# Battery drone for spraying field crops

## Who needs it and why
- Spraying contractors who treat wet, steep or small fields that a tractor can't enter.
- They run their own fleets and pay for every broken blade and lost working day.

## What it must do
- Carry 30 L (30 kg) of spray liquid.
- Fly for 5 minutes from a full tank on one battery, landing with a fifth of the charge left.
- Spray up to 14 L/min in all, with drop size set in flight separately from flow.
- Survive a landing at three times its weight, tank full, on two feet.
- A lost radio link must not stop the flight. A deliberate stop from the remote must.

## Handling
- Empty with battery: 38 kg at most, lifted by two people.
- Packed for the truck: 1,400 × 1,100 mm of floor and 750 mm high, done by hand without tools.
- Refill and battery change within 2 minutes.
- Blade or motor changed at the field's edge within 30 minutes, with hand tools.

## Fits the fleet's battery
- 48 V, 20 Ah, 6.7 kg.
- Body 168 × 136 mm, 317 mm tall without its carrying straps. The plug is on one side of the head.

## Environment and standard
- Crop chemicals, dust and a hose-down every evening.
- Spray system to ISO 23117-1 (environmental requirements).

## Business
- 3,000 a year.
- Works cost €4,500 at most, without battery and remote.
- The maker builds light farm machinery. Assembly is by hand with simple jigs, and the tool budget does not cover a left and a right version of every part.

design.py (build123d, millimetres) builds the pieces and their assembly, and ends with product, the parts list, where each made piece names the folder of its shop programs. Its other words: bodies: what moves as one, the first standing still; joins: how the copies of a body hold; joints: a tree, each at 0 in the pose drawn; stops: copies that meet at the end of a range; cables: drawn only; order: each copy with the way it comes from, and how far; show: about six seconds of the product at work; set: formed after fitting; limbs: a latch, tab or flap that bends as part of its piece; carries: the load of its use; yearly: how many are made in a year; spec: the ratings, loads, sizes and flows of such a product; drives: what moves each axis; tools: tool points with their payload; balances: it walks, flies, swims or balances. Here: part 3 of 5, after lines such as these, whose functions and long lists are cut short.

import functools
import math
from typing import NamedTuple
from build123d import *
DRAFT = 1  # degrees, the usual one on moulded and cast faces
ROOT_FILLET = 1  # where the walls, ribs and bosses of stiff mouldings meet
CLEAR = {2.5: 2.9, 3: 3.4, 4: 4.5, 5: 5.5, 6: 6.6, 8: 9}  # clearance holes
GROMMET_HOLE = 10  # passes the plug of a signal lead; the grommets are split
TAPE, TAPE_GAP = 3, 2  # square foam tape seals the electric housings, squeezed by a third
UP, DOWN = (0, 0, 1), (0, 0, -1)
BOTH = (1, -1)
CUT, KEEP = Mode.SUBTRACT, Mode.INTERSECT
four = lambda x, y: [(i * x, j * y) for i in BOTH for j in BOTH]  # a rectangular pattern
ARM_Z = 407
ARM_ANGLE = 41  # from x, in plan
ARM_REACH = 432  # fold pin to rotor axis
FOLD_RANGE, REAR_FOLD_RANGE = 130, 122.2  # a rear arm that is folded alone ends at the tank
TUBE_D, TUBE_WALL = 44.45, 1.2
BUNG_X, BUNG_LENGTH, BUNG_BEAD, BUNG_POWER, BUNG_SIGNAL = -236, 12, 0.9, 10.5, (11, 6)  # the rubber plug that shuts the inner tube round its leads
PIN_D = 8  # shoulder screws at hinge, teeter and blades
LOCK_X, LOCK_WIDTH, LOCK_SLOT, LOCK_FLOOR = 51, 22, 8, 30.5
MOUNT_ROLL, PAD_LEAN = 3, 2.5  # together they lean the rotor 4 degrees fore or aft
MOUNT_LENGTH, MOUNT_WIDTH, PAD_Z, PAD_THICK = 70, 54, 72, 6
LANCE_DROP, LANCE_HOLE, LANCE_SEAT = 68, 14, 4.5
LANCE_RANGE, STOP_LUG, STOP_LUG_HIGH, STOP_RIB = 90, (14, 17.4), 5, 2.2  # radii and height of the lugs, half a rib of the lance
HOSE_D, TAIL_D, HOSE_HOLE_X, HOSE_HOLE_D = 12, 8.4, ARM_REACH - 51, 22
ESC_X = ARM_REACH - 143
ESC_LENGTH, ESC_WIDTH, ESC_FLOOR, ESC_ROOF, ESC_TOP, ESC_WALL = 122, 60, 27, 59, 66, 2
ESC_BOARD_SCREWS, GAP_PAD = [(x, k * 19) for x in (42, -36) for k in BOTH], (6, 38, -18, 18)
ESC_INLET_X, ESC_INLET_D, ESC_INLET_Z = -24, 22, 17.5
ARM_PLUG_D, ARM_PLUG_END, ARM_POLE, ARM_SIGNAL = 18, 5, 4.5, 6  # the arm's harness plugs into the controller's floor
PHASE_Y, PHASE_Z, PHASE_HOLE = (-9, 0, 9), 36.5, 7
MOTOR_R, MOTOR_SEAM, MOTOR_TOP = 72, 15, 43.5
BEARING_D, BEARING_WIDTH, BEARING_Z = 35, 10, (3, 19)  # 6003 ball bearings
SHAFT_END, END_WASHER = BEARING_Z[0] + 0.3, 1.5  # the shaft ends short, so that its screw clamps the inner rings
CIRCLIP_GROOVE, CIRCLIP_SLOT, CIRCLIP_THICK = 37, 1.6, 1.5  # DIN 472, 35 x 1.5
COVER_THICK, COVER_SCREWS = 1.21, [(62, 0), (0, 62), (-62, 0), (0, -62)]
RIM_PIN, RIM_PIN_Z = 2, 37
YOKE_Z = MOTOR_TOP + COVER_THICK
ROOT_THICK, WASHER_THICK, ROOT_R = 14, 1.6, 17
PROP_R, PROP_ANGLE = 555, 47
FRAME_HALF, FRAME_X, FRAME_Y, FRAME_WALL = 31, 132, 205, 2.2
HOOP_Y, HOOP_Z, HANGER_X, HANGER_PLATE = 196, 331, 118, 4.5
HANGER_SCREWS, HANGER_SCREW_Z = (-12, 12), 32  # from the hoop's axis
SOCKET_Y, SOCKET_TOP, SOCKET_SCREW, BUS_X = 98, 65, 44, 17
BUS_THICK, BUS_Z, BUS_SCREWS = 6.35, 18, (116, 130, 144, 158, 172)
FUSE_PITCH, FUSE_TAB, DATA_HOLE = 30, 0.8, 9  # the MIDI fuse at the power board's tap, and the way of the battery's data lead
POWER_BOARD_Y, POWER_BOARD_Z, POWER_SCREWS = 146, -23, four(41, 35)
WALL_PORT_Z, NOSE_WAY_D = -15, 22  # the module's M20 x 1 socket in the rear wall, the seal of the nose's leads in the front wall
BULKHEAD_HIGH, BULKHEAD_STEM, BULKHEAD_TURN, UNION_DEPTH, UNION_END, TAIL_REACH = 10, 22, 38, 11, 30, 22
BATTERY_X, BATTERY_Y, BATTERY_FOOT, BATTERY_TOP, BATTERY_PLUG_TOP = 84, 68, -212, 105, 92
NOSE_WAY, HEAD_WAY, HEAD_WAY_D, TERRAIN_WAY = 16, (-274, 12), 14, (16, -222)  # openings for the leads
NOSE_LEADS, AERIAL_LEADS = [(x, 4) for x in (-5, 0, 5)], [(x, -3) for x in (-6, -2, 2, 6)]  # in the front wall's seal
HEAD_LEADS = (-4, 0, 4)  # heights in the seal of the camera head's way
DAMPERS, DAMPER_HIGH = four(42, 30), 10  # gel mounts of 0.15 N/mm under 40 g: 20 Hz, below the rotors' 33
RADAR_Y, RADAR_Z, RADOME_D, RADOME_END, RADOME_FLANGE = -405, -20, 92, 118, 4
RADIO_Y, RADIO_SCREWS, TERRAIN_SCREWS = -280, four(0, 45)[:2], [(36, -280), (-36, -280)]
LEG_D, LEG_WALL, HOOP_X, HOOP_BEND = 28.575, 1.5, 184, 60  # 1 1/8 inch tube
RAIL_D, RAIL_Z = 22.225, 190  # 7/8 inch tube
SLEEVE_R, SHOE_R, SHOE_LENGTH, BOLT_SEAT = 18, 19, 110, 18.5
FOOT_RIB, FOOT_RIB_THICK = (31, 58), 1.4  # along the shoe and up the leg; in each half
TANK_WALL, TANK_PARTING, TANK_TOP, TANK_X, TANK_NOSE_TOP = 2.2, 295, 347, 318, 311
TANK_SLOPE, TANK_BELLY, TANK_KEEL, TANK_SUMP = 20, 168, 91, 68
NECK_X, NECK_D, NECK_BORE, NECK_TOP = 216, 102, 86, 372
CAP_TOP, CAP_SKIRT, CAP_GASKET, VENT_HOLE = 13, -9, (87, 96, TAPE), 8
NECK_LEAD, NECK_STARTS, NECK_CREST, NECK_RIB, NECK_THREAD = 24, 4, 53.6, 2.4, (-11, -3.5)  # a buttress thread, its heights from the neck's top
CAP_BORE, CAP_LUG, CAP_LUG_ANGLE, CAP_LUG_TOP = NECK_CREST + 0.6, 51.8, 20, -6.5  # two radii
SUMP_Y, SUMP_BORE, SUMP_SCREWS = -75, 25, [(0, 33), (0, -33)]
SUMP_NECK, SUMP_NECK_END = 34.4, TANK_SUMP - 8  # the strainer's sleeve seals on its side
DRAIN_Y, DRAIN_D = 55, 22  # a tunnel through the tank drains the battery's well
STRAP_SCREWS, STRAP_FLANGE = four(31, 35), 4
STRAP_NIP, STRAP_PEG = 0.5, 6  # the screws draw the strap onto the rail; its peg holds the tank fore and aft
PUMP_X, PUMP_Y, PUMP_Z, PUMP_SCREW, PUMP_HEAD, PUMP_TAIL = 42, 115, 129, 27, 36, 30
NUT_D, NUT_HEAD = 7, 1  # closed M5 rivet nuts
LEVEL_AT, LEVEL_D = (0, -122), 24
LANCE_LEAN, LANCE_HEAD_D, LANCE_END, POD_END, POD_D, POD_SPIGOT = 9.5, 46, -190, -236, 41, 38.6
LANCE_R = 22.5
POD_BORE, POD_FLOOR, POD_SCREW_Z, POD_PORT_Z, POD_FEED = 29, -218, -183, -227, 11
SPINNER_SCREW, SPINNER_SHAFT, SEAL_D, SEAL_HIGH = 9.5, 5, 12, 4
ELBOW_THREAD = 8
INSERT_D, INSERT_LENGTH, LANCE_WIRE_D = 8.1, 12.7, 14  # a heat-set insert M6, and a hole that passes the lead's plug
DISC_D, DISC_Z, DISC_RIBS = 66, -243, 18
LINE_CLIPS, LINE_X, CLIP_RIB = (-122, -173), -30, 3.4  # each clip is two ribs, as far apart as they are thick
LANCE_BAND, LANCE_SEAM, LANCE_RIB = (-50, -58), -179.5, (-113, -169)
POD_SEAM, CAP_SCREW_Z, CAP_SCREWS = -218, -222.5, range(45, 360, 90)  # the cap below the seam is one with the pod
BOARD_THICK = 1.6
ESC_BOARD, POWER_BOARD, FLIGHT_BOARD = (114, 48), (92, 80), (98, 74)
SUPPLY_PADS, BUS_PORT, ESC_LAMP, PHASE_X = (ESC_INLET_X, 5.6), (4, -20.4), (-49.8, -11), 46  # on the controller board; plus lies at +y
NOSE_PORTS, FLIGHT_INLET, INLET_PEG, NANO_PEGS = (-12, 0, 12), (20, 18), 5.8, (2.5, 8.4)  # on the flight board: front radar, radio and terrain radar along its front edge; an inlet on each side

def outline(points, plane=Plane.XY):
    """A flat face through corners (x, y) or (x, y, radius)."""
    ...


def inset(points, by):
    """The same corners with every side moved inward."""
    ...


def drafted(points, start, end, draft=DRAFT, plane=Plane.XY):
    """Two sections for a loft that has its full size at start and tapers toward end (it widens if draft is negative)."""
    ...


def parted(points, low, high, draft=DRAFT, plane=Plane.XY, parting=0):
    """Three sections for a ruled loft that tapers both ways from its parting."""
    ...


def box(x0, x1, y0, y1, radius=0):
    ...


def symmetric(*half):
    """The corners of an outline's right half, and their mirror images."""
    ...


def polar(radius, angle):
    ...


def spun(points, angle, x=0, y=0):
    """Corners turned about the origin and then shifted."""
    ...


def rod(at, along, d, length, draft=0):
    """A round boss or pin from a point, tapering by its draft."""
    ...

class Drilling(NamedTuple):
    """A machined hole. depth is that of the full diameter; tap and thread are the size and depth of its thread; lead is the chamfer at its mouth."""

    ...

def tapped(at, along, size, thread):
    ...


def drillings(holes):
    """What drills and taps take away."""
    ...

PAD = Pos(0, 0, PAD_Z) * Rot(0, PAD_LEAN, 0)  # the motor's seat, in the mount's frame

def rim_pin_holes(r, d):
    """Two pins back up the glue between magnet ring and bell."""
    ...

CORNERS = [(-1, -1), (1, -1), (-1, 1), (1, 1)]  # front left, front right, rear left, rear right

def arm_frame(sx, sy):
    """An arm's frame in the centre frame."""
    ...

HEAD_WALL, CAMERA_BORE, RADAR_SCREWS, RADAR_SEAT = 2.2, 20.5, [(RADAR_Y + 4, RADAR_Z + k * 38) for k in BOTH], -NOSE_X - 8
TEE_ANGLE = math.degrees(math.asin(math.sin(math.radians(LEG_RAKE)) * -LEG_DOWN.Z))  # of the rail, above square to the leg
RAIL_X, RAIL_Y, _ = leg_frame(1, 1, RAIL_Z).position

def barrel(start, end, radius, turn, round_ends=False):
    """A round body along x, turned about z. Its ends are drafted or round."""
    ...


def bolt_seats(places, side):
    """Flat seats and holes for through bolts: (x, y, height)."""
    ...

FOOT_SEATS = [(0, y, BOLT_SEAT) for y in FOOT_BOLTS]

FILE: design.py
def make_foot_half(side):
    """The leg runs along y into a hollow shoe that lies level. A rib on the joint braces toe and heel."""
    seats, holes = bolt_seats(FOOT_SEATS, side)
    half = SHOE_LENGTH / 2
    with BuildPart() as foot:
        add([barrel(0, 96, SLEEVE_R, 90), barrel(-half, half, SHOE_R, TEE_ANGLE, True), *seats])
        rib = [polar(-FOOT_RIB[0], TEE_ANGLE), polar(FOOT_RIB[0], TEE_ANGLE), (SLEEVE_R - 1, FOOT_RIB[1]), (1 - SLEEVE_R, FOOT_RIB[1])]
        loft(parted(rib, -FOOT_RIB_THICK, FOOT_RIB_THICK), ruled=True)
        split(bisect_by=Plane.XY, keep=Keep.TOP if side > 0 else Keep.BOTTOM)
        add([barrel(0, 100, LEG_D / 2, 90), barrel(3.2 - half, half - 3.2, SHOE_R - 3.2, TEE_ANGLE, True), *holes], mode=CUT)
    return foot.part


def make_hanger_half():
    """Drawn flat: the hoop runs along x, the plate stands up along y, z leads away from the joint."""
    seats, holes = bolt_seats([(0, 0, BOLT_SEAT)], 1)
    with BuildPart() as hanger:
        add([barrel(-13, 13, SLEEVE_R, 0), *seats])
        split(bisect_by=Plane.XY)
        loft(drafted(symmetric((12, 12), (26, 21, 2), (26, 25, 1), (22, 27), (20, HANGER_SCREW_Z + 11, 4)), 0, HANGER_PLATE, 2))
        add([barrel(-30, 30, LEG_D / 2, 0), *holes, *(rod((x, HANGER_SCREW_Z, 0), UP, CLEAR[6], HANGER_PLATE, -DRAFT) for x in HANGER_SCREWS)], mode=CUT)
    return hanger.part


def strap_frame(sx):
    """On the rail's axis: y along it, z up to the tank's sloping floor."""
    return Pos(sx * RAIL_X, 0, RAIL_Z) * Rot(0, -sx * TANK_SLOPE, 0)


STRAP_TOP = RAIL_D / 2 - NUT_HEAD - STRAP_NIP


def make_rail_strap():
    """Clamps the rail against the tank."""
    r, under = RAIL_D / 2, STRAP_TOP - STRAP_FLANGE
    with BuildPart() as strap:
        loft(drafted(box(-39, 39, -44, 44, 6), STRAP_TOP, under, 2))
        saddle = symmetric((r + 6, under + 1), (r + 6, under), (r + 3.8, under, STRAP_FLANGE / 2), (r + 3.2, -r - 3.2, r + 2.5))
        extrude(outline(saddle, Plane.XZ), 43, both=True)
        for k in BOTH:
            extrude(outline([(k * 50, under), (k * 42.9, under), (k * 42, -r - 4), (k * 50, -r - 4)], Plane.YZ), 20, both=True, mode=CUT)
        add(rod((0, -50, 0), (0, 1, 0), RAIL_D, 100), mode=CUT)
        extrude(outline(symmetric((r, 0), (r + 0.4, STRAP_TOP)), Plane.XZ), 50, both=True, mode=CUT)
        add(rod((0, 0, -r - 0.5), UP, STRAP_PEG + 0.1, 3.5, 2))
        add([rod((x, y, STRAP_TOP), DOWN, CLEAR[5], STRAP_FLANGE, -DRAFT) for x, y in STRAP_SCREWS], mode=CUT)
    return strap.part


# ======== Tank


def floor_at(x):
    """The height of the wings' sloping floor, which lies on the rails."""
    return RAIL_Z + RAIL_D / 2 / math.cos(math.radians(TANK_SLOPE)) + (x - RAIL_X) * math.tan(math.radians(TANK_SLOPE))


WING_PLAN = symmetric((150, -168, 80), (TANK_X, -140, 28), (TANK_X, 140, 28), (150, 168, 80))
NOSE_PLAN = symmetric((134, -238, 30), (156, -210, 30), (156, 184, 30), (120, 216, 30))
KEEL_FRONT = symmetric((33, TANK_SUMP, 8), (50, TANK_KEEL - 1, 14), (87, TANK_KEEL + 8, 16), (99, 158, 26), (124, TANK_BELLY + 14, 14), (124, 215))
KEEL_SIDE = [(-235.8, 215), (-235, 170, 36), (-131, TANK_SUMP - 1), (-24, TANK_SUMP - 1), (74, TANK_BELLY + 6, 20), (75, 215)]
TANK_ROUND, KEEL_ROUND, WELL_FLOOR = 10, 6, 186

def tank_block(plan, top, lift, wall):
    """A drafted block with the tank's V floor and round edges, less a wall."""
    knee = RAIL_X - (floor_at(RAIL_X) - TANK_BELLY) / math.tan(math.radians(TANK_SLOPE))
    with BuildPart(mode=Mode.PRIVATE) as block:
        loft(parted(inset(plan, wall), 150, top - wall, 1.2, parting=TANK_PARTING), ruled=True)
        extrude(outline(inset(symmetric((knee, TANK_BELLY + lift, 60), (400, floor_at(400) + lift), (400, 400)), wall), Plane.XZ), 300, both=True, mode=KEEP)
        sharp = [e for e in block.edges() if abs(e.center().Z - top + wall) < 0.01]
        fillet(sharp, TANK_ROUND - wall)
        floor = block.faces().filter_by(lambda f: f.normal_at().Z < -0.8)
        fillet([e for f in floor for e in f.edges() if sum(e in g.edges() for g in floor) == 1], TANK_ROUND - wall)
    return block.part


def thread_ribs(bore, crest, low, high, rib, turn=0):
    """The starts of the necks' thread between two heights. rib: their thickness along the axis; turn: where their lower flank begins."""
    rate = 360 / NECK_LEAD
    with BuildSketch(Plane.XY.offset(low), mode=Mode.PRIVATE) as section:
        Circle(crest)
        Circle(bore, mode=CUT)
        add(outline([(0, 0), polar(2 * crest, turn - rib * rate), polar(2 * crest, turn)]), mode=KEEP)
    start = Solid.extrude_linear_with_rotation(section.sketch.face(), (0, 0, low), (0, 0, high - low), rate * (high - low))
    return [start.rotate(Axis.Z, 360 * k / NECK_STARTS) for k in range(NECK_STARTS)]


def tank_body(wall):
    """The tank's outside, or with a wall the room within."""
    with BuildPart(mode=Mode.PRIVATE) as keel:
        extrude(outline(inset(KEEL_FRONT, wall), Plane.XZ), 300, both=True)
        extrude(outline(inset(KEEL_SIDE, wall), Plane.YZ), 300, both=True, mode=KEEP)
        ends = keel.faces().filter_by(lambda f: abs(f.normal_at().Y) > 0.3)
        fillet([e for f in ends for e in f.edges() if sum(e in g.edges() for g in ends) == 1 and e.center().Z < 210], KEEL_ROUND - wall)
    with BuildPart(mode=Mode.PRIVATE) as well:
        loft(drafted(inset(box(-101, 101, -85, 85, 20), -wall), TANK_TOP + 10, WELL_FLOOR - wall, 3))
        fillet(well.edges().group_by(Axis.Z)[0], 7 + wall)
    with BuildPart(mode=Mode.PRIVATE) as notch:
        loft(drafted(inset(box(-63, 63, -290, -212, 14), -wall), TANK_NOSE_TOP + 10, 275 - wall, 6))
        fillet(notch.edges().group_by(Axis.Z)[0], 6 + wall)
    with BuildPart(mode=Mode.PRIVATE) as body:
        add([tank_block(WING_PLAN, TANK_TOP, 0, wall), tank_block(NOSE_PLAN, TANK_NOSE_TOP, 3, wall)])
        fillet(body.edges(Select.NEW), 3 + wall)
        add([well.part, notch.part], mode=CUT)
        fillet(body.edges(Select.NEW), 4.5 - wall)
        add(keel.part)
        add(rod((0, SUMP_Y, SUMP_NECK_END + wall), UP, SUMP_NECK - 2 * wall, 12, -0.6))
        fillet(body.edges(Select.NEW), 1 + wall)
        add([well.part, rod((0, DRAIN_Y, WELL_FLOOR), DOWN, DRAIN_D + 2 * wall, 70, -3)], mode=CUT)
        neck = inset([(-20, 320), (NECK_D / 2 + 16, 320), (NECK_D / 2 + 16, TANK_TOP - 5), (NECK_D / 2 + 8, TANK_TOP + 5, 4),
            (NECK_D / 2 + 0.6, TANK_TOP + 8, 2), (NECK_D / 2, NECK_TOP, 3), (-20, NECK_TOP)], wall)
        add([Pos(k * NECK_X, 0) * Solid.revolve(outline([(max(p[0], 0), *p[1:]) for p in neck], Plane.XZ), 360, Axis.Z) for k in BOTH])
        if not wall:
            add([Pos(k * NECK_X, 0, NECK_TOP) * rib for k in BOTH for rib in thread_ribs(NECK_D / 2 - 1, NECK_CREST, *NECK_THREAD, NECK_RIB)])
    return body.part


def strap_nuts():
    return [strap_frame(k) * Pos(x, y, RAIL_D / 2) * Rot(180, 0, 0) for k in BOTH for x, y in STRAP_SCREWS]


PUMP_SEAT = TANK_BELLY - NUT_HEAD
TANK_NUTS = [*strap_nuts(), *(Pos(k * PUMP_X + x, PUMP_Y, TANK_BELLY) * Rot(180, 0, 0) for k in BOTH for x in (PUMP_SCREW, -PUMP_SCREW)),
    *(Pos(x, SUMP_Y + y, TANK_SUMP) * Rot(180, 0, 0) for x, y in SUMP_SCREWS)]
TANK_HOLES = [
    *(Drilling(tuple(at.position), tuple(-Plane(at).z_dir), NUT_D, 5) for at in TANK_NUTS),
    Drilling((0, SUMP_Y, SUMP_NECK_END), UP, SUMP_BORE, 5),
    Drilling((*LEVEL_AT, TANK_TOP), DOWN, LEVEL_D, 5),
]


def make_tank():
    """Two wings with the filler necks, a drained well for the battery between them, and a stepped keel that drains to the sump."""
    with BuildPart() as tank:
        add(tank_body(0))
        add(tank_body(TANK_WALL), mode=CUT)
        add([rod((k * NECK_X, 0, NECK_TOP - 5), UP, NECK_BORE, 6) for k in BOTH] + drillings(TANK_HOLES), mode=CUT)
    return tank.part


def cap_windows():
    # The cap's lugs are moulded through these, outside the gasket
    middle = (CAP_LUG_TOP - NECK_THREAD[0]) * 360 / NECK_LEAD
    with BuildPart(mode=Mode.PRIVATE) as windows:
        for k in range(NECK_STARTS):
            sector = [polar(r, middle + 360 * k / NECK_STARTS + j * CAP_LUG_ANGLE / 2) for r, j in ((40, -1), (70, -1), (70, 1), (40, 1))]
            loft(drafted(sector, CAP_SKIRT, CAP_TOP, -DRAFT))
        revolve(outline([(CAP_LUG, CAP_SKIRT), (CAP_BORE + 0.4, CAP_SKIRT), (CAP_BORE + 0.7, CAP_TOP), (CAP_LUG - 0.4, CAP_TOP)], Plane.XZ), Axis.Z, mode=KEEP)
    return windows.part


def make_filler_cap():
    """From the neck's top. Four lugs run under the neck's thread and draw the inner ring onto the gasket, which is stretched over its lip; the hole takes the vent valve."""
    lip, rate = CAP_GASKET[0] / 2 + 0.9, 360 / NECK_LEAD
    with BuildPart() as lugs:
        add(cap_windows())
        add(rod((0, 0, CAP_SKIRT), UP, 2 * NECK_D, CAP_LUG_TOP + 1 - CAP_SKIRT), mode=KEEP)
        add(thread_ribs(CAP_LUG - 1, CAP_BORE + 2, CAP_SKIRT, CAP_LUG_TOP + 3, NECK_RIB, (CAP_SKIRT - NECK_THREAD[0]) * rate), mode=CUT)
    with BuildPart() as cap:
        section = [(VENT_HOLE / 2, CAP_TOP), (46, CAP_TOP, 3), (56.6, 9.6, 2), (57.2, CAP_SKIRT), (CAP_BORE + 0.3, CAP_SKIRT), (CAP_BORE, 8), (lip + 2.5, 10.6),
            (lip + 2.3, TAPE_GAP), (lip, TAPE_GAP), (lip, 0.4), (lip - 1, 0.4), (lip - 1.2, CAP_TOP - 2.2), (VENT_HOLE / 2, CAP_TOP - 2.2)]
        revolve(outline(section, Plane.XZ), Axis.Z)
        for k in range(12):
            loft(drafted(spun(box(56, 59.6, -3, 3, 1), 30 * k), CAP_SKIRT, 6, 2))
        add(cap_windows(), mode=CUT)
        add(lugs.part)
    return cap.part


BOWL_TOP, BOWL_OUTLETS, BOWL_OUTLET_Z, BOWL_SPOUT, BOWL_FLANGE = TANK_SUMP - NUT_HEAD, (-10, 10), 54, 42, 4
BOWL_HOLES = [Drilling((x, y, BOWL_TOP), DOWN, CLEAR[5], BOWL_FLANGE + 1) for x, y in SUMP_SCREWS]
BOWL_BORE, STRAINER_SEAT, STRAINER_SLEEVE = 39.4, SUMP_NECK_END - 1.5, 3
BOWL_ROOM = [(0, 41.4), (18, 42.2, 12), (18.3, STRAINER_SEAT), (BOWL_BORE / 2 - 0.1, STRAINER_SEAT), (BOWL_BORE / 2, BOWL_TOP - 0.6), (BOWL_BORE / 2 + 0.5, BOWL_TOP),
    (0, BOWL_TOP)]


def make_strainer_bowl(machined=True):
    """Under the sump, with a spout for each pump toward +y."""
    z = BOWL_TOP
    with BuildPart() as bowl:
        revolve(outline([(0, 36), (3, 36.5), (4, 39), (21.4, 40, 15), (22, z), (0, z)], Plane.XZ), Axis.Z)
        loft(drafted(symmetric((10, -41, 7), (26, -14, 10), (26, 14, 10), (10, 41, 7)), z, z - BOWL_FLANGE, 2))
        add([rod((x, 8, BOWL_OUTLET_Z), (0, 1, 0), TAIL_D + 0.55, BOWL_SPOUT - 8, 0.6) for x in BOWL_OUTLETS])
        revolve(outline(BOWL_ROOM, Plane.XZ), Axis.Z, mode=CUT)
        add([rod((x, BOWL_SPOUT, BOWL_OUTLET_Z), (0, -1, 0), 6, 32, 0.6) for x in BOWL_OUTLETS], mode=CUT)
        if machined:
            add(drillings(BOWL_HOLES), mode=CUT)
    return bowl.part


# ======== Lance

STOP_RIB_ANGLE = 90 + LANCE_RANGE / 2 - LANCE_LEAN
LANCE_HOLES = [Drilling((0, k * LANCE_R, POD_SCREW_Z), (0, -k, 0), 3.4, 4) for k in BOTH]
LANCE_WIRE_Z, LANCE_WIRE_TURN, LANCE_WIRE_R, LANCE_WIRE_WALL = -152, 222, LANCE_R - 0.38, 3.2
LANCE_WIRE_HOLE = Drilling((*polar(LANCE_WIRE_R, LANCE_WIRE_TURN), LANCE_WIRE_Z), (*polar(-1, LANCE_WIRE_TURN), 0), LANCE_WIRE_D, 6)
LANCE_NUT_HOLES = [Drilling((0, MOUNT_WIDTH / 2, 0), (0, -1, 0), INSERT_D - 0.1, MOUNT_WIDTH + 1)]


def make_lance(machined=True):
    """Hangs down -z from its pivot, +x outboard. Hose and lead are clipped to its inboard side. The rib across its head meets the bracket's lugs."""
    side = MOUNT_WIDTH / 2
    with BuildPart() as head:  # one half with its neck, mirrored at the parting
        add(rod((0, -side, 0), (0, 1, 0), LANCE_HEAD_D + 2 * side * math.tan(math.radians(DRAFT)), 2 * side, DRAFT))
        add(rod((0, 0, 0), DOWN, 32, 26))
        fillet(head.edges().filter_by(GeomType.BSPLINE), ROOT_FILLET)
        split(bisect_by=Plane.XZ, keep=Keep.BOTTOM)
        mirror(about=Plane.XZ)
    with BuildPart() as lance:
        revolve(outline([(0, -26), (16, -26), (16.3, LANCE_BAND[0] + 6), (17.6, LANCE_BAND[0]), (17.6, LANCE_BAND[1]), (16.6, LANCE_BAND[1] - 1),
            (17.2, -96, 60), (LANCE_R - 0.6, -130, 60), (LANCE_R, LANCE_END), (0, LANCE_END)], Plane.XZ), Axis.Z)
        revolve(outline([(LANCE_R - 0.6, LANCE_SEAM), (LANCE_R + 0.4, LANCE_SEAM + 0.9), (LANCE_R + 0.4, LANCE_SEAM - 0.9)], Plane.XZ), Axis.Z, mode=CUT)
        loft(parted([(-18, LANCE_RIB[0] + 4), (-LANCE_R - 1.2, LANCE_RIB[0] - 3), (-LANCE_R - 1.2, LANCE_RIB[1]), (-18, LANCE_RIB[1])], -2, 2, plane=Plane.XZ), ruled=True)
        add(head.part)
        for z in (z + k * CLIP_RIB for z in LINE_CLIPS for k in BOTH):
            loft(parted(box(LINE_X - 9, -16, z - CLIP_RIB / 2, z + CLIP_RIB / 2), -13, 13, plane=Plane.XZ), ruled=True)
            extrude(outline([(LINE_X - 6, -6, 5.9), (LINE_X + 6, -6, 5.9), (LINE_X + 6.3, 14), (LINE_X - 6.3, 14)], Plane.XY.offset(z)), CLIP_RIB,
                both=True, mode=CUT)
            extrude(outline([(LINE_X - 2, -8, 1.9), (LINE_X + 2, -8, 1.9), (LINE_X + 2.1, -14), (LINE_X - 2.1, -14)], Plane.XY.offset(z)), CLIP_RIB,
                both=True, mode=CUT)
        with BuildPart(mode=CUT):
            revolve(outline([(0, -14), (13, -14), (14.6, -96, 60), (18.6, -130, 60), (POD_SPIGOT / 2 + 0.05, LANCE_END + 14), (POD_SPIGOT / 2 + 0.2, LANCE_END),
                (0, LANCE_END)], Plane.XZ), Axis.Z)
            add(rod((0, -side, 0), (0, 1, 0), LANCE_HEAD_D - 1.4, MOUNT_WIDTH), mode=CUT)
        with BuildPart(mode=Mode.PRIVATE) as pockets:
            add([rod((0, k * 1.5, 0), (0, k, 0), LANCE_HEAD_D - 7, side, -0.6) for k in BOTH])
            add([rod((0, 0, 0), (0, k, 0), 16.4, side + 2, 0.6) for k in BOTH], mode=CUT)
            loft(parted(spun(box(-22, 22, -STOP_RIB, STOP_RIB), STOP_RIB_ANGLE), -side - 2, side + 2, 0.6, Plane.XZ), ruled=True, mode=CUT)
            fillet(pockets.edges().filter_by(lambda e: abs(e.center().Y) < side), ROOT_FILLET / 2)
        add(pockets.part, mode=CUT)
        add([rod((0, 0, 0), (0, k, 0), INSERT_D - 0.8, side, -0.6) for k in BOTH], mode=CUT)
        if machined:
            add(drillings([*LANCE_HOLES, LANCE_WIRE_HOLE, *LANCE_NUT_HOLES]), mode=CUT)
    return lance.part


POD_TOP = LANCE_END + 13
POD_OUTSIDE = [(POD_SPIGOT / 2 - 0.8, POD_TOP), (POD_SPIGOT / 2, POD_TOP - 0.8), (POD_SPIGOT / 2, LANCE_END), (POD_D / 2, LANCE_END), (POD_D / 2, POD_END + 2),
    (POD_D / 2 - 2, POD_END)]
POD_INSIDE = [(POD_BORE / 2 + 0.5, POD_TOP), (POD_BORE / 2, POD_TOP - 0.5), (POD_BORE / 2, POD_FLOOR)]
POD_SEAL = [(SEAL_D / 2 + 0.3, POD_END), (SEAL_D / 2, POD_END + 0.5), (SEAL_D / 2, POD_END + SEAL_HIGH), (3.5, POD_END + SEAL_HIGH)]
POD_RELIEF = Drilling((0, 0, POD_TOP), DOWN, 14, POD_TOP - POD_FLOOR + 0.5)
POD_GROOVE = (POD_D / 2 - 0.5, 1.1)  # the seam: its floor and its width
POD_HOLES = [
    *(Drilling((0, k * SPINNER_SCREW, POD_END), UP, 3.4, POD_FLOOR - POD_END + 1) for k in BOTH),
    *(tapped((0, k * POD_SPIGOT / 2, POD_SCREW_Z), (0, -k, 0), 3, 6.2) for k in BOTH),
    *(tapped((*polar(POD_D / 2, turn), CAP_SCREW_Z), (*polar(-1, turn), 0), 3, 6.8) for turn in CAP_SCREWS),
    Drilling((-POD_FEED, 0, POD_END), UP, 5, POD_PORT_Z - POD_END),
    Drilling((-POD_D / 2, 0, POD_PORT_Z), (1, 0, 0), 6.8, ELBOW_THREAD + 3.5, 8, ELBOW_THREAD + 1.5),
]


def make_atomizer_pod():
    """Holds the disc's motor. A passage in its floor drops the liquid on the disc."""
    with BuildPart() as pod:
        revolve(outline([*POD_OUTSIDE, *POD_SEAL, (POD_SEAL[-1][0], POD_FLOOR), *reversed(POD_INSIDE)], Plane.XZ), Axis.Z)
        revolve(outline(box(POD_GROOVE[0], POD_D, POD_SEAM, POD_SEAM + POD_GROOVE[1]), Plane.XZ), Axis.Z, mode=CUT)
        add(drillings([POD_RELIEF, *POD_HOLES]), mode=CUT)
    return pod.part


DISC_FLAT = 2  # the flat on the motor's shaft


def make_atomizer_disc():
    """From its underside. Ribs lead the liquid out to the teeth at the rim, which cut it into drops."""
    r = DISC_D / 2
    with BuildPart() as disc:
        revolve(outline([(0, -2), (13, -2), (20, 0), (r, 0), (r, 1.6), (19.6, 1.6), (12.6, -0.2), (5.2, -0.2), (5, 4.5), (0, 4.5)], Plane.XZ), Axis.Z)
        with BuildSketch(Plane.XY.offset(1.6)):
            with PolarLocations(24.5, DISC_RIBS):
                Rectangle(9, 1.2)
            with PolarLocations(r - 1.4, 2 * DISC_RIBS, 90 / DISC_RIBS):
                Rectangle(2, 1.6)
        extrude(amount=2.8)
        with BuildSketch(Plane.XY.offset(1.5)):
            Circle(SPINNER_SHAFT / 2 + 0.03)
            split(bisect_by=Plane.YZ.offset(DISC_FLAT + 0.03), keep=Keep.BOTTOM)
        extrude(amount=3, mode=CUT)
        add(rod((0, 0, -2), UP, 3.2, 3.5, -DRAFT), mode=CUT)
    return disc.part


# ======== Boards and small parts


def make_board(size, screws, screw_d, wires=(), wire_d=0):
    """The bare board, with the holes for its screws, and for soldered leads or sockets' pegs."""
    with BuildPart() as board:
        with BuildSketch():
            RectangleRounded(*size, 3)
            for places, d in ((screws, screw_d), (wires, wire_d)):
                if places:
                    with Locations(*places):
                        Circle(d / 2, mode=CUT)
        extrude(amount=BOARD_THICK)
    return board.part


def make_controller_board():
    x, y = SUPPLY_PADS
    return make_board(ESC_BOARD, ESC_BOARD_SCREWS, 3.2, [(x, y), (x, -y), *((PHASE_X, v) for v in PHASE_Y)], 4.4)


def make_power_board():
    return make_board(POWER_BOARD, POWER_SCREWS, 3.2)


def make_flight_board():
    """With the holes for the pegs of a Micro-Fit socket on the right, and of a Nano-Fit on the left."""
    x, y = FLIGHT_INLET
    with BuildPart() as board:
        add(make_board(FLIGHT_BOARD, DAMPERS, 4.3, [(x, y + INLET_PEG)], 3))
        add([rod((k * NANO_PEGS[0] - x, y + NANO_PEGS[1], 0), UP, 1.7, BOARD_THICK) for k in BOTH], mode=CUT)
    return board.part


def turned(*section):
    """A round part from its half section (radius, height)."""
    with BuildPart() as part:
        revolve(outline(section, Plane.XZ), Axis.Z)
    return part.part


def make_ring(bore, d, high):
    return turned(*box(bore / 2, d / 2, 0, high))


def make_pin(d, length):
    lead = min(0.1 * d, 0.4)
    return turned((0, 0), (d / 2 - lead, 0), (d / 2, lead), (d / 2, length - lead), (d / 2 - lead, length), (0, length))


CAP_HEADS = {3: (5.5, 2.5), 4: (7, 3), 5: (8.5, 4), 6: (10, 5)}  # diameter and key
BUTTON_HEADS = {3: (5.7, 2), 4: (7.6, 2.5), 5: (9.5, 3), 6: (10.5, 4)}
PAN_HEADS = {2.9: (5.5, 2.4), 3.5: (6.6, 2.9), 4.2: (8, 3.1)}  # diameter and height
NUTS = {3: (5.5, 4), 4: (7, 5), 5: (8, 6.2), 6: (10, 7)}  # across flats and height
FLANGE_NUT = (14, 9)  # ISO 7043 M6: flange and height


def make_screw(standard, d, length):
    """From the face under its head, the shank toward -z."""
    r = d / 2
    with BuildPart() as screw:
        if standard == "ISO4762":
            (head, key), high = CAP_HEADS[d], d
            top = [(head / 2, high - 0.1 * d), (head / 2 - 0.1 * d, high)]
        elif standard == "ISO7380":
            (head, key), high = BUTTON_HEADS[d], 0.55 * d
            top = [(head / 2, 0.08 * d), (0.36 * head, 0.4 * d), (0.62 * key, high)]
        else:
            (head, high), key = PAN_HEADS[d], 0.55 * d
            top = [(head / 2, 0.55 * high), (0.33 * head, high)]
        point = [(0.1 * d, -length), (r, 0.8 * d - length)] if standard == "TAPPING" else [(0.8 * r, -length), (r, 0.1 * d - length)]
        revolve(outline([(0, -length), *point, (r, 0), (head / 2, 0), *top, (0, high)], Plane.XZ), Axis.Z)
        with BuildSketch(Plane.XY.offset(high)):
            RegularPolygon(key / 2, 6, major_radius=False)
        extrude(amount=-0.55 * high, mode=CUT)
    return screw.part


def make_lock_nut(d, flange=0, high=0):
    flats, high = NUTS[d][0], high or NUTS[d][1]
    with BuildPart() as nut:
        with BuildSketch():
            RegularPolygon(flats / 2, 6, major_radius=False)
        extrude(amount=0.72 * high)
        add(rod((0, 0, 0), UP, 0.92 * flats, high))
        if flange:
            add(rod((0, 0, 0), UP, flange, 1.2))
        add(rod((0, 0, 0), UP, d, high), mode=CUT)
    return nut.part


def make_bore_circlip():
    """As it sits in its groove, its gap toward -y."""
    r = CIRCLIP_GROOVE / 2
    with BuildPart() as ring:
        with BuildSketch():
            Circle(r)
            with Locations((0, -0.7)):
                Circle(r - 2.7, mode=CUT)
            with Locations(*(Pos(*polar(r - 2.9, -90 + k * 22)) * Rot(0, 0, k * 22) for k in BOTH)):
                RectangleRounded(5, 5, 0.7)
                Circle(1.25, mode=CUT)
            with Locations((0, -r)):
                Rectangle(6.8, r, mode=CUT)
        extrude(amount=CIRCLIP_THICK)
    return ring.part


def make_blind_rivet():
    """As set, with the rest of its mandrel. Its head lies on z = 0."""
    return turned((0, -10.6), (1.8, -10.6), (2.2, -9), (2.9, -6.6, 1.5), (2, -5), (2, 0), (4.2, 0), (4.2, 0.6), (2.7, 1.4), (1.2, 1.7), (1.2, 0.5), (0, 0.5))


SHOULDER_THREAD = 11  # as ISO 7379: two turns stand through the lock nut


def make_shoulder_screw(length):
    """From the face under its head: an 8 mm shoulder, then M6."""
    r = PIN_D / 2 - 0.015
    with BuildPart() as screw:
        revolve(outline([(0, -length - SHOULDER_THREAD), (3, -length - SHOULDER_THREAD), (3, -length), (r - 0.3, -length), (r, 0.3 - length), (r, 0), (6.5, 0),
            (6.5, 3.6, 1.5), (0, 4.5)], Plane.XZ), Axis.Z)
        with BuildSketch(Plane.XY.offset(1.2)):
            RegularPolygon(2, 6, major_radius=False)
        extrude(amount=4, mode=CUT)
    return screw.part


def make_bulkhead_elbow():
    """Stands on an ear of the frame, its M12 stem through it and its tail toward +x."""
    with BuildPart() as elbow:
        revolve(outline([(0, -BULKHEAD_STEM), (6, -BULKHEAD_STEM), (6, 0), (10, 0), (10, 3), (7, 3), (7, BULKHEAD_HIGH + 7, 4), (0, BULKHEAD_HIGH + 7)], Plane.XZ), Axis.Z)
        add(rod((0, 0, BULKHEAD_HIGH), (1, 0, 0), TAIL_D, TAIL_REACH))
        add([rod((0, 0, -BULKHEAD_STEM), UP, 7, BULKHEAD_STEM + BULKHEAD_HIGH + 3), rod((0, 0, BULKHEAD_HIGH), (1, 0, 0), 6, TAIL_REACH)], mode=CUT)
    return elbow.part


UNION_GASKET = (7, 11.6, 1.5)


def make_hose_union():
    """Its winged nut screws onto the bulkhead's stem from below, by hand, and stops on the gasket alone."""
    with BuildPart() as union:
        revolve(outline([(6, 0), (9, 0), (9, -UNION_DEPTH - 1), (7, -UNION_DEPTH - 3), (TAIL_D / 2, -UNION_DEPTH - 3), (TAIL_D / 2, -UNION_END), (3, -UNION_END),
            (3.5, -UNION_DEPTH), (6, -UNION_DEPTH)], Plane.XZ), Axis.Z)
        for k in BOTH:
            extrude(outline(box(*sorted((k * 8, k * 16)), -UNION_DEPTH, -1, 2), Plane.XZ), 1.5, both=True)
    return union.part


def make_damper():
    return turned((0, -8), (2, -8), (2, 0), (5, 0), (5, 1), (2.5, DAMPER_HIGH / 2, 3), (5, DAMPER_HIGH - 1), (5, DAMPER_HIGH), (2, DAMPER_HIGH), (2, DAMPER_HIGH + 8),
        (0, DAMPER_HIGH + 8))


def make_rivet_nut():
    """Closed at its inner end; its head lies on z = 0."""
    return turned((0, -17), (NUT_D / 2, -17), (NUT_D / 2, 0), (5, 0), (5, NUT_HEAD), (2.5, NUT_HEAD), (2.5, -15.5), (0, -15.5))


def make_grommet(bore, hole=GROMMET_HOLE, wall=FRAME_WALL):
    """Its outer lip lies on z = 0; the wall is below."""
    r = hole / 2
    return turned((bore / 2, -wall - 1.2), (r - 0.3, -wall - 1.2), (r + 0.7, -wall - 0.4), (r + 0.7, -wall), (r, -wall), (r, 0), (r + 0.9, 0),
        (r + 0.9, 1.2, 0.8), (bore / 2, 1.2))


def make_nose_seal():
    """A grommet with a hole for each lead."""
    with BuildPart() as seal:
        add(make_grommet(0, NOSE_WAY_D))
        add([rod((x, y, -5), UP, d, 10) for places, d in ((NOSE_LEADS, 3), (AERIAL_LEADS, 2)) for x, y in places], mode=CUT)
    return seal.part


def make_head_seal():
    """A grommet with a row of holes for the leads of radar and cameras."""
    with BuildPart() as seal:
        add(make_grommet(0, HEAD_WAY_D))
        add([rod((x, 0, -5), UP, 3, 10) for x in HEAD_LEADS], mode=CUT)
    return seal.part


def make_tube_bung():
    """Along x. It is wrapped round the leads and pushed into the tube, which squeezes its two beads; a hole without a lead keeps its skin."""
    r, (y, z) = TUBE_D / 2 - TUBE_WALL, BUNG_SIGNAL
    with BuildPart() as bung:
        beads = [p for x in (0, BUNG_LENGTH / 2) for p in ((x, r - 0.6), (x + 1, r + BUNG_BEAD), (x + 3, r + BUNG_BEAD), (x + 5, r - 0.6))]
        revolve(outline([(0, 0), *beads, (BUNG_LENGTH, r - 1), (BUNG_LENGTH, 0)]), Axis.X)
        add([rod((0, v, k * w), (1, 0, 0), d, BUNG_LENGTH) for v, w, d in ((0, BUNG_POWER, 6), (y, z, 4)) for k in BOTH], mode=CUT)
    return bung.part


def make_tube_grommet(r, wall, hole, bore):
    """As it sits in the underside of a tube along x, about the tube's axis. Its inner lip is the smaller."""
    with BuildPart() as groove:
        revolve(outline(box(-20, 20, r - wall, r)), Axis.X)
        add([rod((0, 0, 0), DOWN, hole, 2 * r)], mode=CUT)
    with BuildPart() as grommet:
        revolve(outline(box(-20, 20, r - wall - 1.2, r + 1.5)), Axis.X)
        add(rod((0, 0, 0), DOWN, hole + 3, 2 * r), mode=KEEP)
        add(rod((-20, 0, 0), (1, 0, 0), 2 * (r - wall), 40) - rod((0, 0, 0), DOWN, hole + 1.4, 2 * r), mode=CUT)
        add([groove.part, rod((0, 0, 0), DOWN, bore, 2 * r)], mode=CUT)
    return grommet.part


def make_blade_washer():
    """Its chamfered side lies toward the holder."""
    return turned((4.2, 0), (15, 0), (15, WASHER_THICK - 0.7), (13.5, WASHER_THICK), (4.2, WASHER_THICK))


def make_vent_valve():
    """Its lip lies on the cap; the bill hangs in the tank."""
    r = VENT_HOLE / 2 + 0.2
    return turned((1.5, -13), (2.3, -13), (r + 0.8, -3), (r + 0.8, -2.2), (r, -2.2), (r, 0), (r + 2, 0), (r + 2, 1, 0.6), (2.5, 1), (2.5, -6))


def make_hose_clamp():
    """As closed on a hose's tail, its ear toward +x."""
    with BuildPart() as clamp:
        with BuildSketch():
            Circle(HOSE_D / 2 + 0.5)
            with Locations((HOSE_D / 2 + 1, 0)):
                RectangleRounded(4, 4.5, 1)
            Circle(TAIL_D / 2, mode=CUT)
        extrude(amount=3, both=True)
    return clamp.part


FEED_PALM, FEED_AXIS = 1.2, 2.8  # of the lugs for 2.5 mm2


def make_cable_lug(palm, axis, bore, length):
    with BuildPart() as lug:
        extrude(outline(box(-5, 9, -5, 5, 3)), palm)
        add(rod((8, 0, axis), (1, 0, 0), 2 * axis - 0.2, length))
        add([rod((0, 0, 0), UP, 5.3, 2), rod((10, 0, axis), (1, 0, 0), bore, length)], mode=CUT)
    return lug.part


def make_tap_fuse():
    """MIDI, ISO 8820-5: along x from its first hole, the tabs on z = 0."""
    with BuildPart() as fuse:
        extrude(outline(box(-5.5, FUSE_PITCH + 5.5, -6, 6, 2)), FUSE_TAB)
        extrude(outline(box(FUSE_PITCH / 2 - 6.8, FUSE_PITCH / 2 + 6.8, -6.2, 6.2, 1), Plane.XY.offset(-2)), 7)
        add([rod((x, 0, 0), UP, 5.6, FUSE_TAB) for x in (0, FUSE_PITCH)], mode=CUT)
    return fuse.part


def make_gap_pad():
    """Hangs from the case's pedestal, at its full thickness; the board squeezes it to 2."""
    with BuildPart() as pad:
        extrude(outline(box(*GAP_PAD)), -2.5)
    return pad.part


def make_sump_strainer():
    """A rubber cup with a mesh floor. Its sleeve is squeezed by a sixth between the bowl's bore and the sump's neck, whatever the screws do."""
    r, top = BOWL_BORE / 2, BOWL_TOP - 0.8 - STRAINER_SEAT
    with BuildPart() as strainer:
        revolve(outline([(0, 0), (r - 0.1, 0), (r - 0.1, top), (r - 2.2, top), (r - STRAINER_SLEEVE, top - 2), (r - STRAINER_SLEEVE, 1), (15, 1), (15, 0.4), (0, 0.4)],
            Plane.XZ), Axis.Z)
        with BuildSketch():
            with GridLocations(3, 3, 7, 7):
                Rectangle(2.4, 2.4)
        extrude(amount=0.4, mode=CUT)
    return strainer.part


# ======== Bought units


def make_battery_case():
    with BuildPart() as case:
        extrude(outline(box(-BATTERY_X, BATTERY_X, -BATTERY_Y, BATTERY_Y, 9), Plane.XY.offset(BATTERY_FOOT)), BATTERY_TOP - 3 - BATTERY_FOOT)
        extrude(outline(box(-40, 40, -BATTERY_Y - 5, -BATTERY_Y), Plane.XY.offset(SOCKET_TOP)), 12)
        for x in range(-54, 55, 6):
            extrude(outline(box(x - 1.2, x + 1.2, -BATTERY_Y - 1, -BATTERY_Y + 1), Plane.XY.offset(84)), 12, mode=CUT)
        for k in BOTH:
            extrude(outline(box(*sorted((k * 64, k * 95)), -80, 80), Plane.XY.offset(SOCKET_TOP)), 50, mode=CUT)
    return case.part


def make_battery_head():
    """The two black ends of the pack's head, the carrying straps between them, and the plug with its two blades and the data contacts between them."""
    with BuildPart() as head:
        for k in BOTH:
            extrude(outline([(k * 64, -73), (k * 89, -73, 10), (k * 89, 73, 10), (k * 64, 73)], Plane.XY.offset(SOCKET_TOP)), BATTERY_TOP - SOCKET_TOP)
        chamfer(head.edges().group_by(Axis.Z)[-1].filter_by(lambda e: abs(e.center().X) > 65), 4)
        for x, y in four(65, 30):
            extrude(outline(box(x - 16, x + 16, y - 14, y + 14, 2), Plane.XY.offset(BATTERY_TOP)), 5)
        for y in (-30, 30):
            extrude(outline(symmetric((0, 14.5, 50), (39, 0.5, 20), (50, 0.5), (50, 4), (40, 4, 20), (0, 18.3, 52)),
                Plane.XZ.offset(y).shift_origin((0, -y, BATTERY_TOP))), 10, both=True)
        for plan in (box(-45, 45, BATTERY_Y, SOCKET_Y + 16, 3), box(-65, 65, BATTERY_Y, 73)):
            extrude(outline(plan, Plane.XY.offset(SOCKET_TOP)), BATTERY_PLUG_TOP - SOCKET_TOP)
        for k in BOTH:
            extrude(outline(box(k * BUS_X - 8, k * BUS_X + 8, SOCKET_Y - 1.5, SOCKET_Y + 1.5), Plane.XY.offset(SOCKET_TOP)), -16)
        extrude(outline(box(-4, 4, SOCKET_Y - 3, SOCKET_Y + 3, 1), Plane.XY.offset(SOCKET_TOP)), -10)
    return head.part


SOCKET_PLAN = box(-36, 36, -14, 14, 4)


def make_battery_socket():
    """Blade and data contacts above; two M6 studs and the data lead below, inside a rebate for the seal."""
    with BuildPart() as socket:
        extrude(outline(SOCKET_PLAN, Plane.XY.offset(FRAME_HALF)), SOCKET_TOP - FRAME_HALF)
        extrude(outline(box(-51, 51, -10, 10, 5), Plane.XY.offset(FRAME_HALF)), 4)
        extrude(outline(inset(SOCKET_PLAN, -0.4), Plane.XY.offset(FRAME_HALF)), TAPE_GAP, mode=CUT)
        extrude(outline(inset(SOCKET_PLAN, TAPE + 0.4), Plane.XY.offset(FRAME_HALF)), TAPE_GAP)
        extrude(outline(box(-4.1, 4.1, -3.1, 3.1, 1), Plane.XY.offset(SOCKET_TOP)), -11, mode=CUT)
        for k in BOTH:
            add([rod((k * BUS_X, 0, FRAME_HALF), DOWN, 19, FRAME_HALF - BUS_Z - BUS_THICK), rod((k * BUS_X, 0, FRAME_HALF), DOWN, 6, FRAME_HALF - BUS_Z + 8)])
            extrude(outline(box(k * BUS_X - 8.2, k * BUS_X + 8.2, -1.52, 1.52), Plane.XY.offset(SOCKET_TOP)), -18, mode=CUT)
            add(rod((k * SOCKET_SCREW, 0, FRAME_HALF), UP, CLEAR[4], 4), mode=CUT)
    return socket.part


def make_module_socket():
    return turned((0, 3), (7, 3), (7, -4), (12, -4), (12, 0), (10, 0), (10, 14), (0, 14))


def make_panel_nut(d, flats, high):
    with BuildPart() as nut:
        with BuildSketch():
            RegularPolygon(flats / 2, 6, major_radius=False)
            Circle(d / 2, mode=CUT)
        extrude(amount=high)
    return nut.part


def make_module_plug():
    with BuildPart() as plug:
        revolve(outline([(0, 3), (7, 3), (7, -4), (11, -4), (11, -23, 4), (0, -23)], Plane.XZ), Axis.Z)
        add(rod((0, 0, -15), (0, 1, 0), 13, 28))
    return plug.part


def make_arm_socket():
    """Potted in the controller's floor, its flange inside. Two poles, and a slot for the signal pins, which is also the key."""
    with BuildPart() as socket:
        add([rod((0, 0, ESC_INLET_Z), UP, ARM_PLUG_D, ESC_FLOOR - ESC_INLET_Z), rod((0, 0, ESC_FLOOR), UP, ARM_PLUG_D + 5, 1.5)])
        add([rod((0, k * ARM_POLE, ESC_INLET_Z), UP, 5, 8.5) for k in BOTH], mode=CUT)
        extrude(outline(box(ARM_SIGNAL - 1.6, ARM_SIGNAL + 1.6, -3.1, 3.1), Plane.XY.offset(ESC_INLET_Z)), 6.2, mode=CUT)
    return socket.part


def make_arm_plug():
    """On the end of the arm's harness. It passes the tube's hole, and is plugged in before the controller is set down."""
    with BuildPart() as plug:
        add([rod((0, 0, ARM_PLUG_END), UP, ARM_PLUG_D, ESC_INLET_Z - ARM_PLUG_END), *(rod((0, k * ARM_POLE, ESC_INLET_Z), UP, 5, 8) for k in BOTH)])
        extrude(outline(box(ARM_SIGNAL - 1.5, ARM_SIGNAL + 1.5, -3, 3), Plane.XY.offset(ESC_INLET_Z)), 6)
    return plug.part


def make_phase_socket():
    """Lies on the controller's nose, x outward; its three stems are potted in the holes. The rib is its key."""
    with BuildPart() as socket:
        extrude(outline(box(-14, 14, -6, 6, 2), Plane.YZ), 3)
        extrude(outline(box(2, 7, -5.5, -3.5), Plane.YZ), 7)
        add([rod((-6, y, 0), (1, 0, 0), PHASE_HOLE - 0.2, 6) for y in PHASE_Y])
        add([rod((-4, y, 0), (1, 0, 0), 5, 7) for y in PHASE_Y], mode=CUT)
    return socket.part


def make_phase_plug():
    """An elbow plug on the motor's three leads, which leave it upward."""
    with BuildPart() as plug:
        extrude(outline(box(-14, 14, -6.5, 9, 2), Plane.YZ.offset(3)), 10)
        extrude(outline(box(1.8, 7.2, -5.7, -3.3), Plane.YZ), 7.2, mode=CUT)
        add([rod((-3.5, y, 0), (1, 0, 0), 5, 6.5) for y in PHASE_Y])
    return plug.part

def make_radio():
    """A finned case with a fan on top."""
    with BuildPart() as radio:
        extrude(outline(box(-24, 24, -38, 38, 4)), 30)
        extrude(outline(box(-8, 8, -51, 51, 4)), 3)
        for x in range(-21, 22, 6):
            extrude(outline(box(x - 1, x + 1, -36, 36), Plane.XY.offset(30)), 8)
        extrude(outline(box(-20, 20, -20, 20, 4), Plane.XY.offset(38)), 10)
        revolve(outline(box(8, 19, 40, 48), Plane.XZ), Axis.Z, mode=CUT)
        add([rod((x, y, 0), UP, CLEAR[4], 3) for x, y in RADIO_SCREWS], mode=CUT)
    return radio.part


def make_terrain_radar():
    with BuildPart() as radar:
        loft(drafted(box(-30, 30, -28, 28, 7), 0, -20, 8))
        extrude(outline(box(-42, 42, -7, 7, 4)), -3)
        add([rod((x, 0, 0), DOWN, CLEAR[4], 3) for x, _ in TERRAIN_SCREWS], mode=CUT)
    return radar.part


def make_front_radar():
    """Its base, and the antenna panel that reaches into the radome along x."""
    with BuildPart() as radar:
        add(rod((-36, 0, 0), (1, 0, 0), 60, 48))
        extrude(outline(box(-7, 7, -43, 43, 4), Plane.YZ), 3)
        extrude(outline(box(-16, 8, -33, 33, 4), Plane.YZ.offset(12)), 146)
        add([rod((0, 0, z - RADAR_Z), (1, 0, 0), CLEAR[4], 3) for _, z in RADAR_SCREWS], mode=CUT)
    return radar.part


def make_camera(bezel):
    """Its bezel lies on z = 0, looking along +z. The barrel's front is threaded M20 x 1."""
    return turned((0, -26), (9.3, -26), (9.3, -10), (10, -9), (10, 0), (bezel / 2, 0), (bezel / 2, 1.4), (11, 2), (9, 0.5), (0, 0.5))


def make_camera_lens():
    return turned((0, 0.5), (8.5, 0.5), (8.5, 1.1), (4, 1.8, 10), (0, 1.8))


def make_antenna():
    return turned((0, -5), (2.9, -5), (2.9, 0), (10, 0), (10, 50, 4), (0, 50))


def make_level_sensor():
    return turned((0, -12), (LEVEL_D / 2 - 1.5, -12), (LEVEL_D / 2 + 1.1, -TANK_WALL - 0.9), (LEVEL_D / 2 + 0.4, -TANK_WALL - 0.2), (LEVEL_D / 2 + 0.4, 0),
        (17, 0), (17, 9, 3), (0, 9))


PUMP_ROOM = (PUMP_HEAD + 8, PUMP_HEAD + 32)  # where the rollers run, from the foot's middle


def make_pump_body():
    """Gearmotor and head along y, the foot on top, the inlet low at the front and the outlet high at the rear."""
    top = PUMP_SEAT - PUMP_Z
    with BuildPart() as pump:
        add([rod((0, -34, 0), (0, 1, 0), 40, 70), rod((0, PUMP_HEAD, 0), (0, 1, 0), 70, 32)])
        extrude(outline(box(-14, 14, -15, 15)), top)
        extrude(outline(box(-35, 35, -15, 15, 5), Plane.XY.offset(top)), -4)
        add([rod((0, PUMP_ROOM[1], PUMP_TAIL), (0, 1, 0), TAIL_D, 16), rod((0, PUMP_HEAD, -PUMP_TAIL), (0, -1, 0), TAIL_D, 16)])
        add([rod((0, PUMP_ROOM[0], 0), (0, 1, 0), 50, 30), rod((0, PUMP_ROOM[0] - 12, 0), (0, 1, 0), 8.05, 14)], mode=CUT)
        y = sum(PUMP_ROOM) / 2
        add([rod((0, y - 2, PUMP_TAIL), (0, 1, 0), 6, 30), rod((0, y + 2, -PUMP_TAIL), (0, -1, 0), 6, 38)], mode=CUT)
        revolve(outline(box(y - 7, y + 7, PUMP_TAIL - 3.4, PUMP_TAIL + 3.4, 3), Plane.YZ), Axis.Y, 180, mode=CUT)
        add([rod((k * PUMP_SCREW, 0, top), DOWN, CLEAR[5], 4) for k in BOTH], mode=CUT)
    return pump.part


def make_pump_rotor():
    with BuildPart() as rotor:
        add([rod((0, PUMP_ROOM[0] - 12, 0), (0, 1, 0), 8, 35), rod((0, PUMP_ROOM[0] + 1, 0), (0, 1, 0), 40, 3)])
        add([rod((x, PUMP_ROOM[0] + 3, z), (0, 1, 0), 15, 19) for x, z in (polar(14, a) for a in (90, 210, 330))])
    return rotor.part


def make_spinner_motor():
    with BuildPart() as motor:
        revolve(outline([(SPINNER_SHAFT / 2 + 0.02, 0), (14, 0), (14, 38, 1.5), (0, 38), (0, 30), (SPINNER_SHAFT / 2 + 0.02, 30)], Plane.XZ), Axis.Z)
        add([rod((0, k * SPINNER_SCREW, 0), UP, 3, 9) for k in BOTH], mode=CUT)
    return motor.part


SPINNER_END = DISC_Z + 1.5 - POD_FLOOR


def make_spinner_shaft():
    with BuildPart() as shaft:
        add(rod((0, 0, SPINNER_END), UP, SPINNER_SHAFT, 30 - SPINNER_END))
        extrude(outline(box(DISC_FLAT, 4, -3, 3), Plane.XY.offset(SPINNER_END)), 4, mode=CUT)
        add(rod((0, 0, SPINNER_END), UP, 3, 8), mode=CUT)
    return shaft.part


def make_hose_elbow():
    """Its M8 thread points to +x, its tail up."""
    x = LINE_X + POD_D / 2
    with BuildPart() as elbow:
        add([rod((ELBOW_THREAD, 0, 0), (-1, 0, 0), 8, ELBOW_THREAD + 1), rod((x, 0, 0), UP, TAIL_D, TAIL_REACH)])
        extrude(outline(box(x - 5.5, 0, -5.5, 5.5, 1), Plane.XY.offset(-5.5)), 12)
        add([rod((ELBOW_THREAD, 0, 0), (-1, 0, 0), 5, ELBOW_THREAD + 2 - x), rod((x, 0, -1), UP, 5.6, TAIL_REACH + 1)], mode=CUT)
    return elbow.part


def make_wing_knob():
    """From the face that clamps; its spigot is the lance's pivot."""
    r = LANCE_HOLE / 2 - 0.05
    with BuildPart() as knob:
        revolve(outline([(0, -14), (3, -14), (3, 0.3 - LANCE_SEAT), (r, 0.3 - LANCE_SEAT), (r, 0), (17.5, 0), (17.5, 6, 2), (0, 7)], Plane.XZ), Axis.Z)
        loft(drafted(spun(box(-15, 15, -4, 4, 2), 55), 5, 19, 5))
    return knob.part


# ======== Putting it together

PLACES, BODIES = {}, {"frame": []}
JOINS, JOINTS, STOPS, LIMBS, DRIVES, CABLES = [], [], [], [], [], []
FLIP = Rot(180, 0, 0)


def point(frame, *at):
    return [round(v, 3) for v in (frame * Pos(*at)).position]


def heading(frame, way):
    return [round(v, 5) for v in (frame * Pos(*way)).position - frame.position]


def facing(at, way):
    """A place whose z points the given way."""
    return Plane(at, z_dir=way).location


class Bench:
    """A group that is built aside, and the order of its steps."""

    def __init__(self, name, body="frame"):
        self.name, self.body, self.steps = name, body, []

    def fit(self, pieces, *places, way=UP, travel=120, body=None):
        """Puts a piece, or the parts of one unit, at each place. way: where it comes from, in the piece's own frame. Gives the copies' names."""
        names = []
        for place in places:
            copies = [copy(piece, place, body or self.body) for piece in ([pieces] if isinstance(pieces, str) else pieces)]
            self.step(copies, heading(place, way), travel)
            names += copies
        return names[0] if len(names) == 1 else names

    def step(self, copies, way, travel):
        self.steps.append({"put": copies, "from": way, "travel": travel})

    def screws(self, piece, *places, body=None, reach=None):
        """Fasteners come along their own axis, those that are parallel in one step."""
        reach = reach or (float(piece.rpartition("x")[2]) + 8 if "x" in piece.split()[-1] else 14)
        ways = {}
        for place in places:
            ways.setdefault(tuple(heading(place, UP)), []).append(copy(piece, place, body or self.body))
        for way, copies in ways.items():
            self.step(copies, list(way), reach)

    def stick(self, piece, to, *places, **how):
        """Self-adhesive seals and pads, on the copy named."""
        names = [self.fit(piece, place, **{"travel": 12, **how}) for place in places]
        JOINS.extend([name, to, "glue"] for name in names)
        return names

    def thread_in(self, piece, place, *moves, body=None):
        """A piece that comes by several straight moves. moves: from its place outward, in its own frame."""
        self.steps.append({"put": [name := copy(piece, place, body or self.body)], "path": [heading(place, move) for move in moves]})
        return name

    def take(self, other, way, travel, **more):
        self.steps.append({"group": other.name, "steps": other.steps})
        self.step(["@" + other.name], way, travel)
        self.steps[-1].update(more)


def copy(piece, place, body):
    PLACES.setdefault(piece, []).append(place)
    BODIES.setdefault(body, []).append(name := f"{piece}-{len(PLACES[piece])}")
    return name


def hinge(name, on, moves, frame, at, axis, **more):
    JOINTS.append({"name": name, "type": "hinge", "on": on, "moves": moves, "at": point(frame, *at), "axis": heading(frame, axis), **more})


def stop(joint, at, *between):
    STOPS.append({"joint": joint, "at": at, "between": list(between)})


def cable(d, finish, *corners):
    """corners: (body, point) from end to end. Each is rounded to three diameters, or as far as its legs allow.

    A bow over a hinge is (body, point, radius, the body on which it ends)."""
    points, radii = [c[1] for c in corners], [c[2] if len(c) > 2 else 3.05 * d for c in corners]
    legs = [b - a for a, b in zip(points, points[1:])]
    reach = [0, *(r * math.tan(math.radians(a.get_angle(b)) / 2) for r, a, b in zip(radii[1:], legs, legs[1:])), 0]
    share = [min(1, leg.length / max(a + b, 0.01)) for leg, a, b in zip(legs, reach, reach[1:])]
    reach = [0, *(r * min(a, b) for r, a, b in zip(reach[1:], share, share[1:])), 0]
    through = []
    for k, leg in enumerate(legs):
        leaves = corners[k][3 if len(corners[k]) > 2 else 0]
        for body, at in ((leaves, points[k] + leg.normalized() * reach[k]), (corners[k + 1][0], points[k + 1] - leg.normalized() * reach[k + 1])):
            if not through or (at - Vector(through[-1][1])).length > 1.5 or at == points[-1]:
                through.append([body, [round(v, 2) for v in at], [round(v, 3) for v in leg.normalized()]])
    CABLES.append({"d": d, "finish": finish, "through": through})


def run(frame, *points, body="frame", sx=1):
    """Corners of a cable in a frame; sx = -1 mirrors them."""
    return [(body, (frame * Pos(sx * x, y, z)).position) for x, y, z in points]


def clamp_hose(bench, tail, frame, at, along, ear=DOWN):
    """An ear clamp on the tail of a copy."""
    JOINS.append([bench.fit("Hose clamp", frame * Plane(at, x_dir=ear, z_dir=along).location, travel=10), tail, "crimp"])


CENTRE, GROUND = Pos(0, 0, ARM_Z), Location()


class Arm:
    """The frames and body names of one arm. hand: 1 if it folds, and its rotor turns, anticlockwise."""

    def __init__(self, sx, sy):
        self.sx, self.sy, self.hand, self.front = sx, sy, -sx * sy, -sx
        self.tag = ("front " if sy < 0 else "rear ") + ("left" if sx < 0 else "right")
        self.frame = CENTRE * arm_frame(sx, sy)
        self.handed = self.frame if self.hand > 0 else self.frame * FLIP  # y toward the side to which it folds
        self.fold = FOLD_RANGE if sy < 0 else REAR_FOLD_RANGE
        self.lock = self.frame * (Location() if self.hand > 0 else Pos(2 * LOCK_X, 0) * Rot(0, 0, 180))
        self.esc = self.frame * Pos(ESC_X, 0)
        self.mount = self.frame * Pos(ARM_REACH, 0) * Rot(self.hand * MOUNT_ROLL, 0, 0)
        self.motor = self.mount * PAD
        self.rotor = self.motor * Rot(0, 0, self.hand * (PROP_ANGLE + ARM_ANGLE))
        self.bracket = self.mount * Plane((0, self.front * MOUNT_WIDTH / 2, 0), x_dir=(-self.front, 0, 0), z_dir=(0, self.front, 0)).location
        self.lance = self.mount * Pos(0, 0, -LANCE_DROP) * Rot(0, -LANCE_LEAN, 0)

    def __call__(self, word):
        return f"{self.tag} {word}"


ARMS = [Arm(*corner) for corner in CORNERS]


def build_motor(a):
    motor, bell, spin = Bench(a("motor"), a("arm")), Bench(a("bell"), a("rotor")), a("rotor")
    base = motor.fit("Motor base", a.motor)
    for z in reversed(BEARING_Z):
        rings = [copy("Bearing outer ring", a.motor * Pos(0, 0, z), a("arm")), copy("Bearing inner ring", a.rotor * Pos(0, 0, z), spin)]
        if z == BEARING_Z[0]:
            motor.fit("Inner spacer", a.rotor * Pos(0, 0, z + BEARING_WIDTH), way=DOWN, travel=30, body=spin)
            motor.fit("Outer spacer", a.motor * Pos(0, 0, z + BEARING_WIDTH), way=DOWN, travel=30)
        motor.step(rings, heading(a.motor, DOWN), 40)
        JOINS.append([rings[0], base, "press"])
    JOINS.append([motor.fit("Bore circlip", a.motor * Pos(0, 0, BEARING_Z[0] - CIRCLIP_THICK), way=DOWN, travel=12), base, "snap"])
    stator = motor.fit("Stator", a.motor, travel=40)
    hub, ring, shaft = bell.fit("Motor bell", a.rotor), bell.fit("Magnet ring", a.rotor, way=DOWN, travel=30), bell.fit("Motor shaft", a.rotor, travel=60)
    JOINS.extend([pin, hub, "press"] for pin in bell.fit("Rim pin", *(a.rotor * facing(h.at, h.along) for h in rim_pin_holes(MOTOR_R, RIM_PIN)), way=DOWN, travel=10))
    bell.fit("Motor cover", a.rotor * Pos(0, 0, MOTOR_TOP), travel=20)
    bell.screws("Button screw M3x6", *(a.rotor * Pos(x, y, YOKE_Z) for x, y in COVER_SCREWS))
    motor.take(bell, heading(a.motor, UP), 60)
    motor.fit("End washer", a.rotor * Pos(0, 0, BEARING_Z[0]) * FLIP, travel=20, body=spin)
    motor.screws("Button screw M6x12", a.rotor * Pos(0, 0, BEARING_Z[0] - END_WASHER) * FLIP, body=spin)
    JOINS.extend([[stator, base, "glue"], [ring, hub, "glue"], [shaft, hub, "press"]])
    hinge(spin, a("arm"), spin, a.motor, (0, 0, BEARING_Z[1]), (0, 0, a.hand))
    DRIVES.append({"joint": spin, "by": [stator, ring], "rated": 8.5, "peak": 15, "speed": 15900})  # 2650 rpm
    return motor
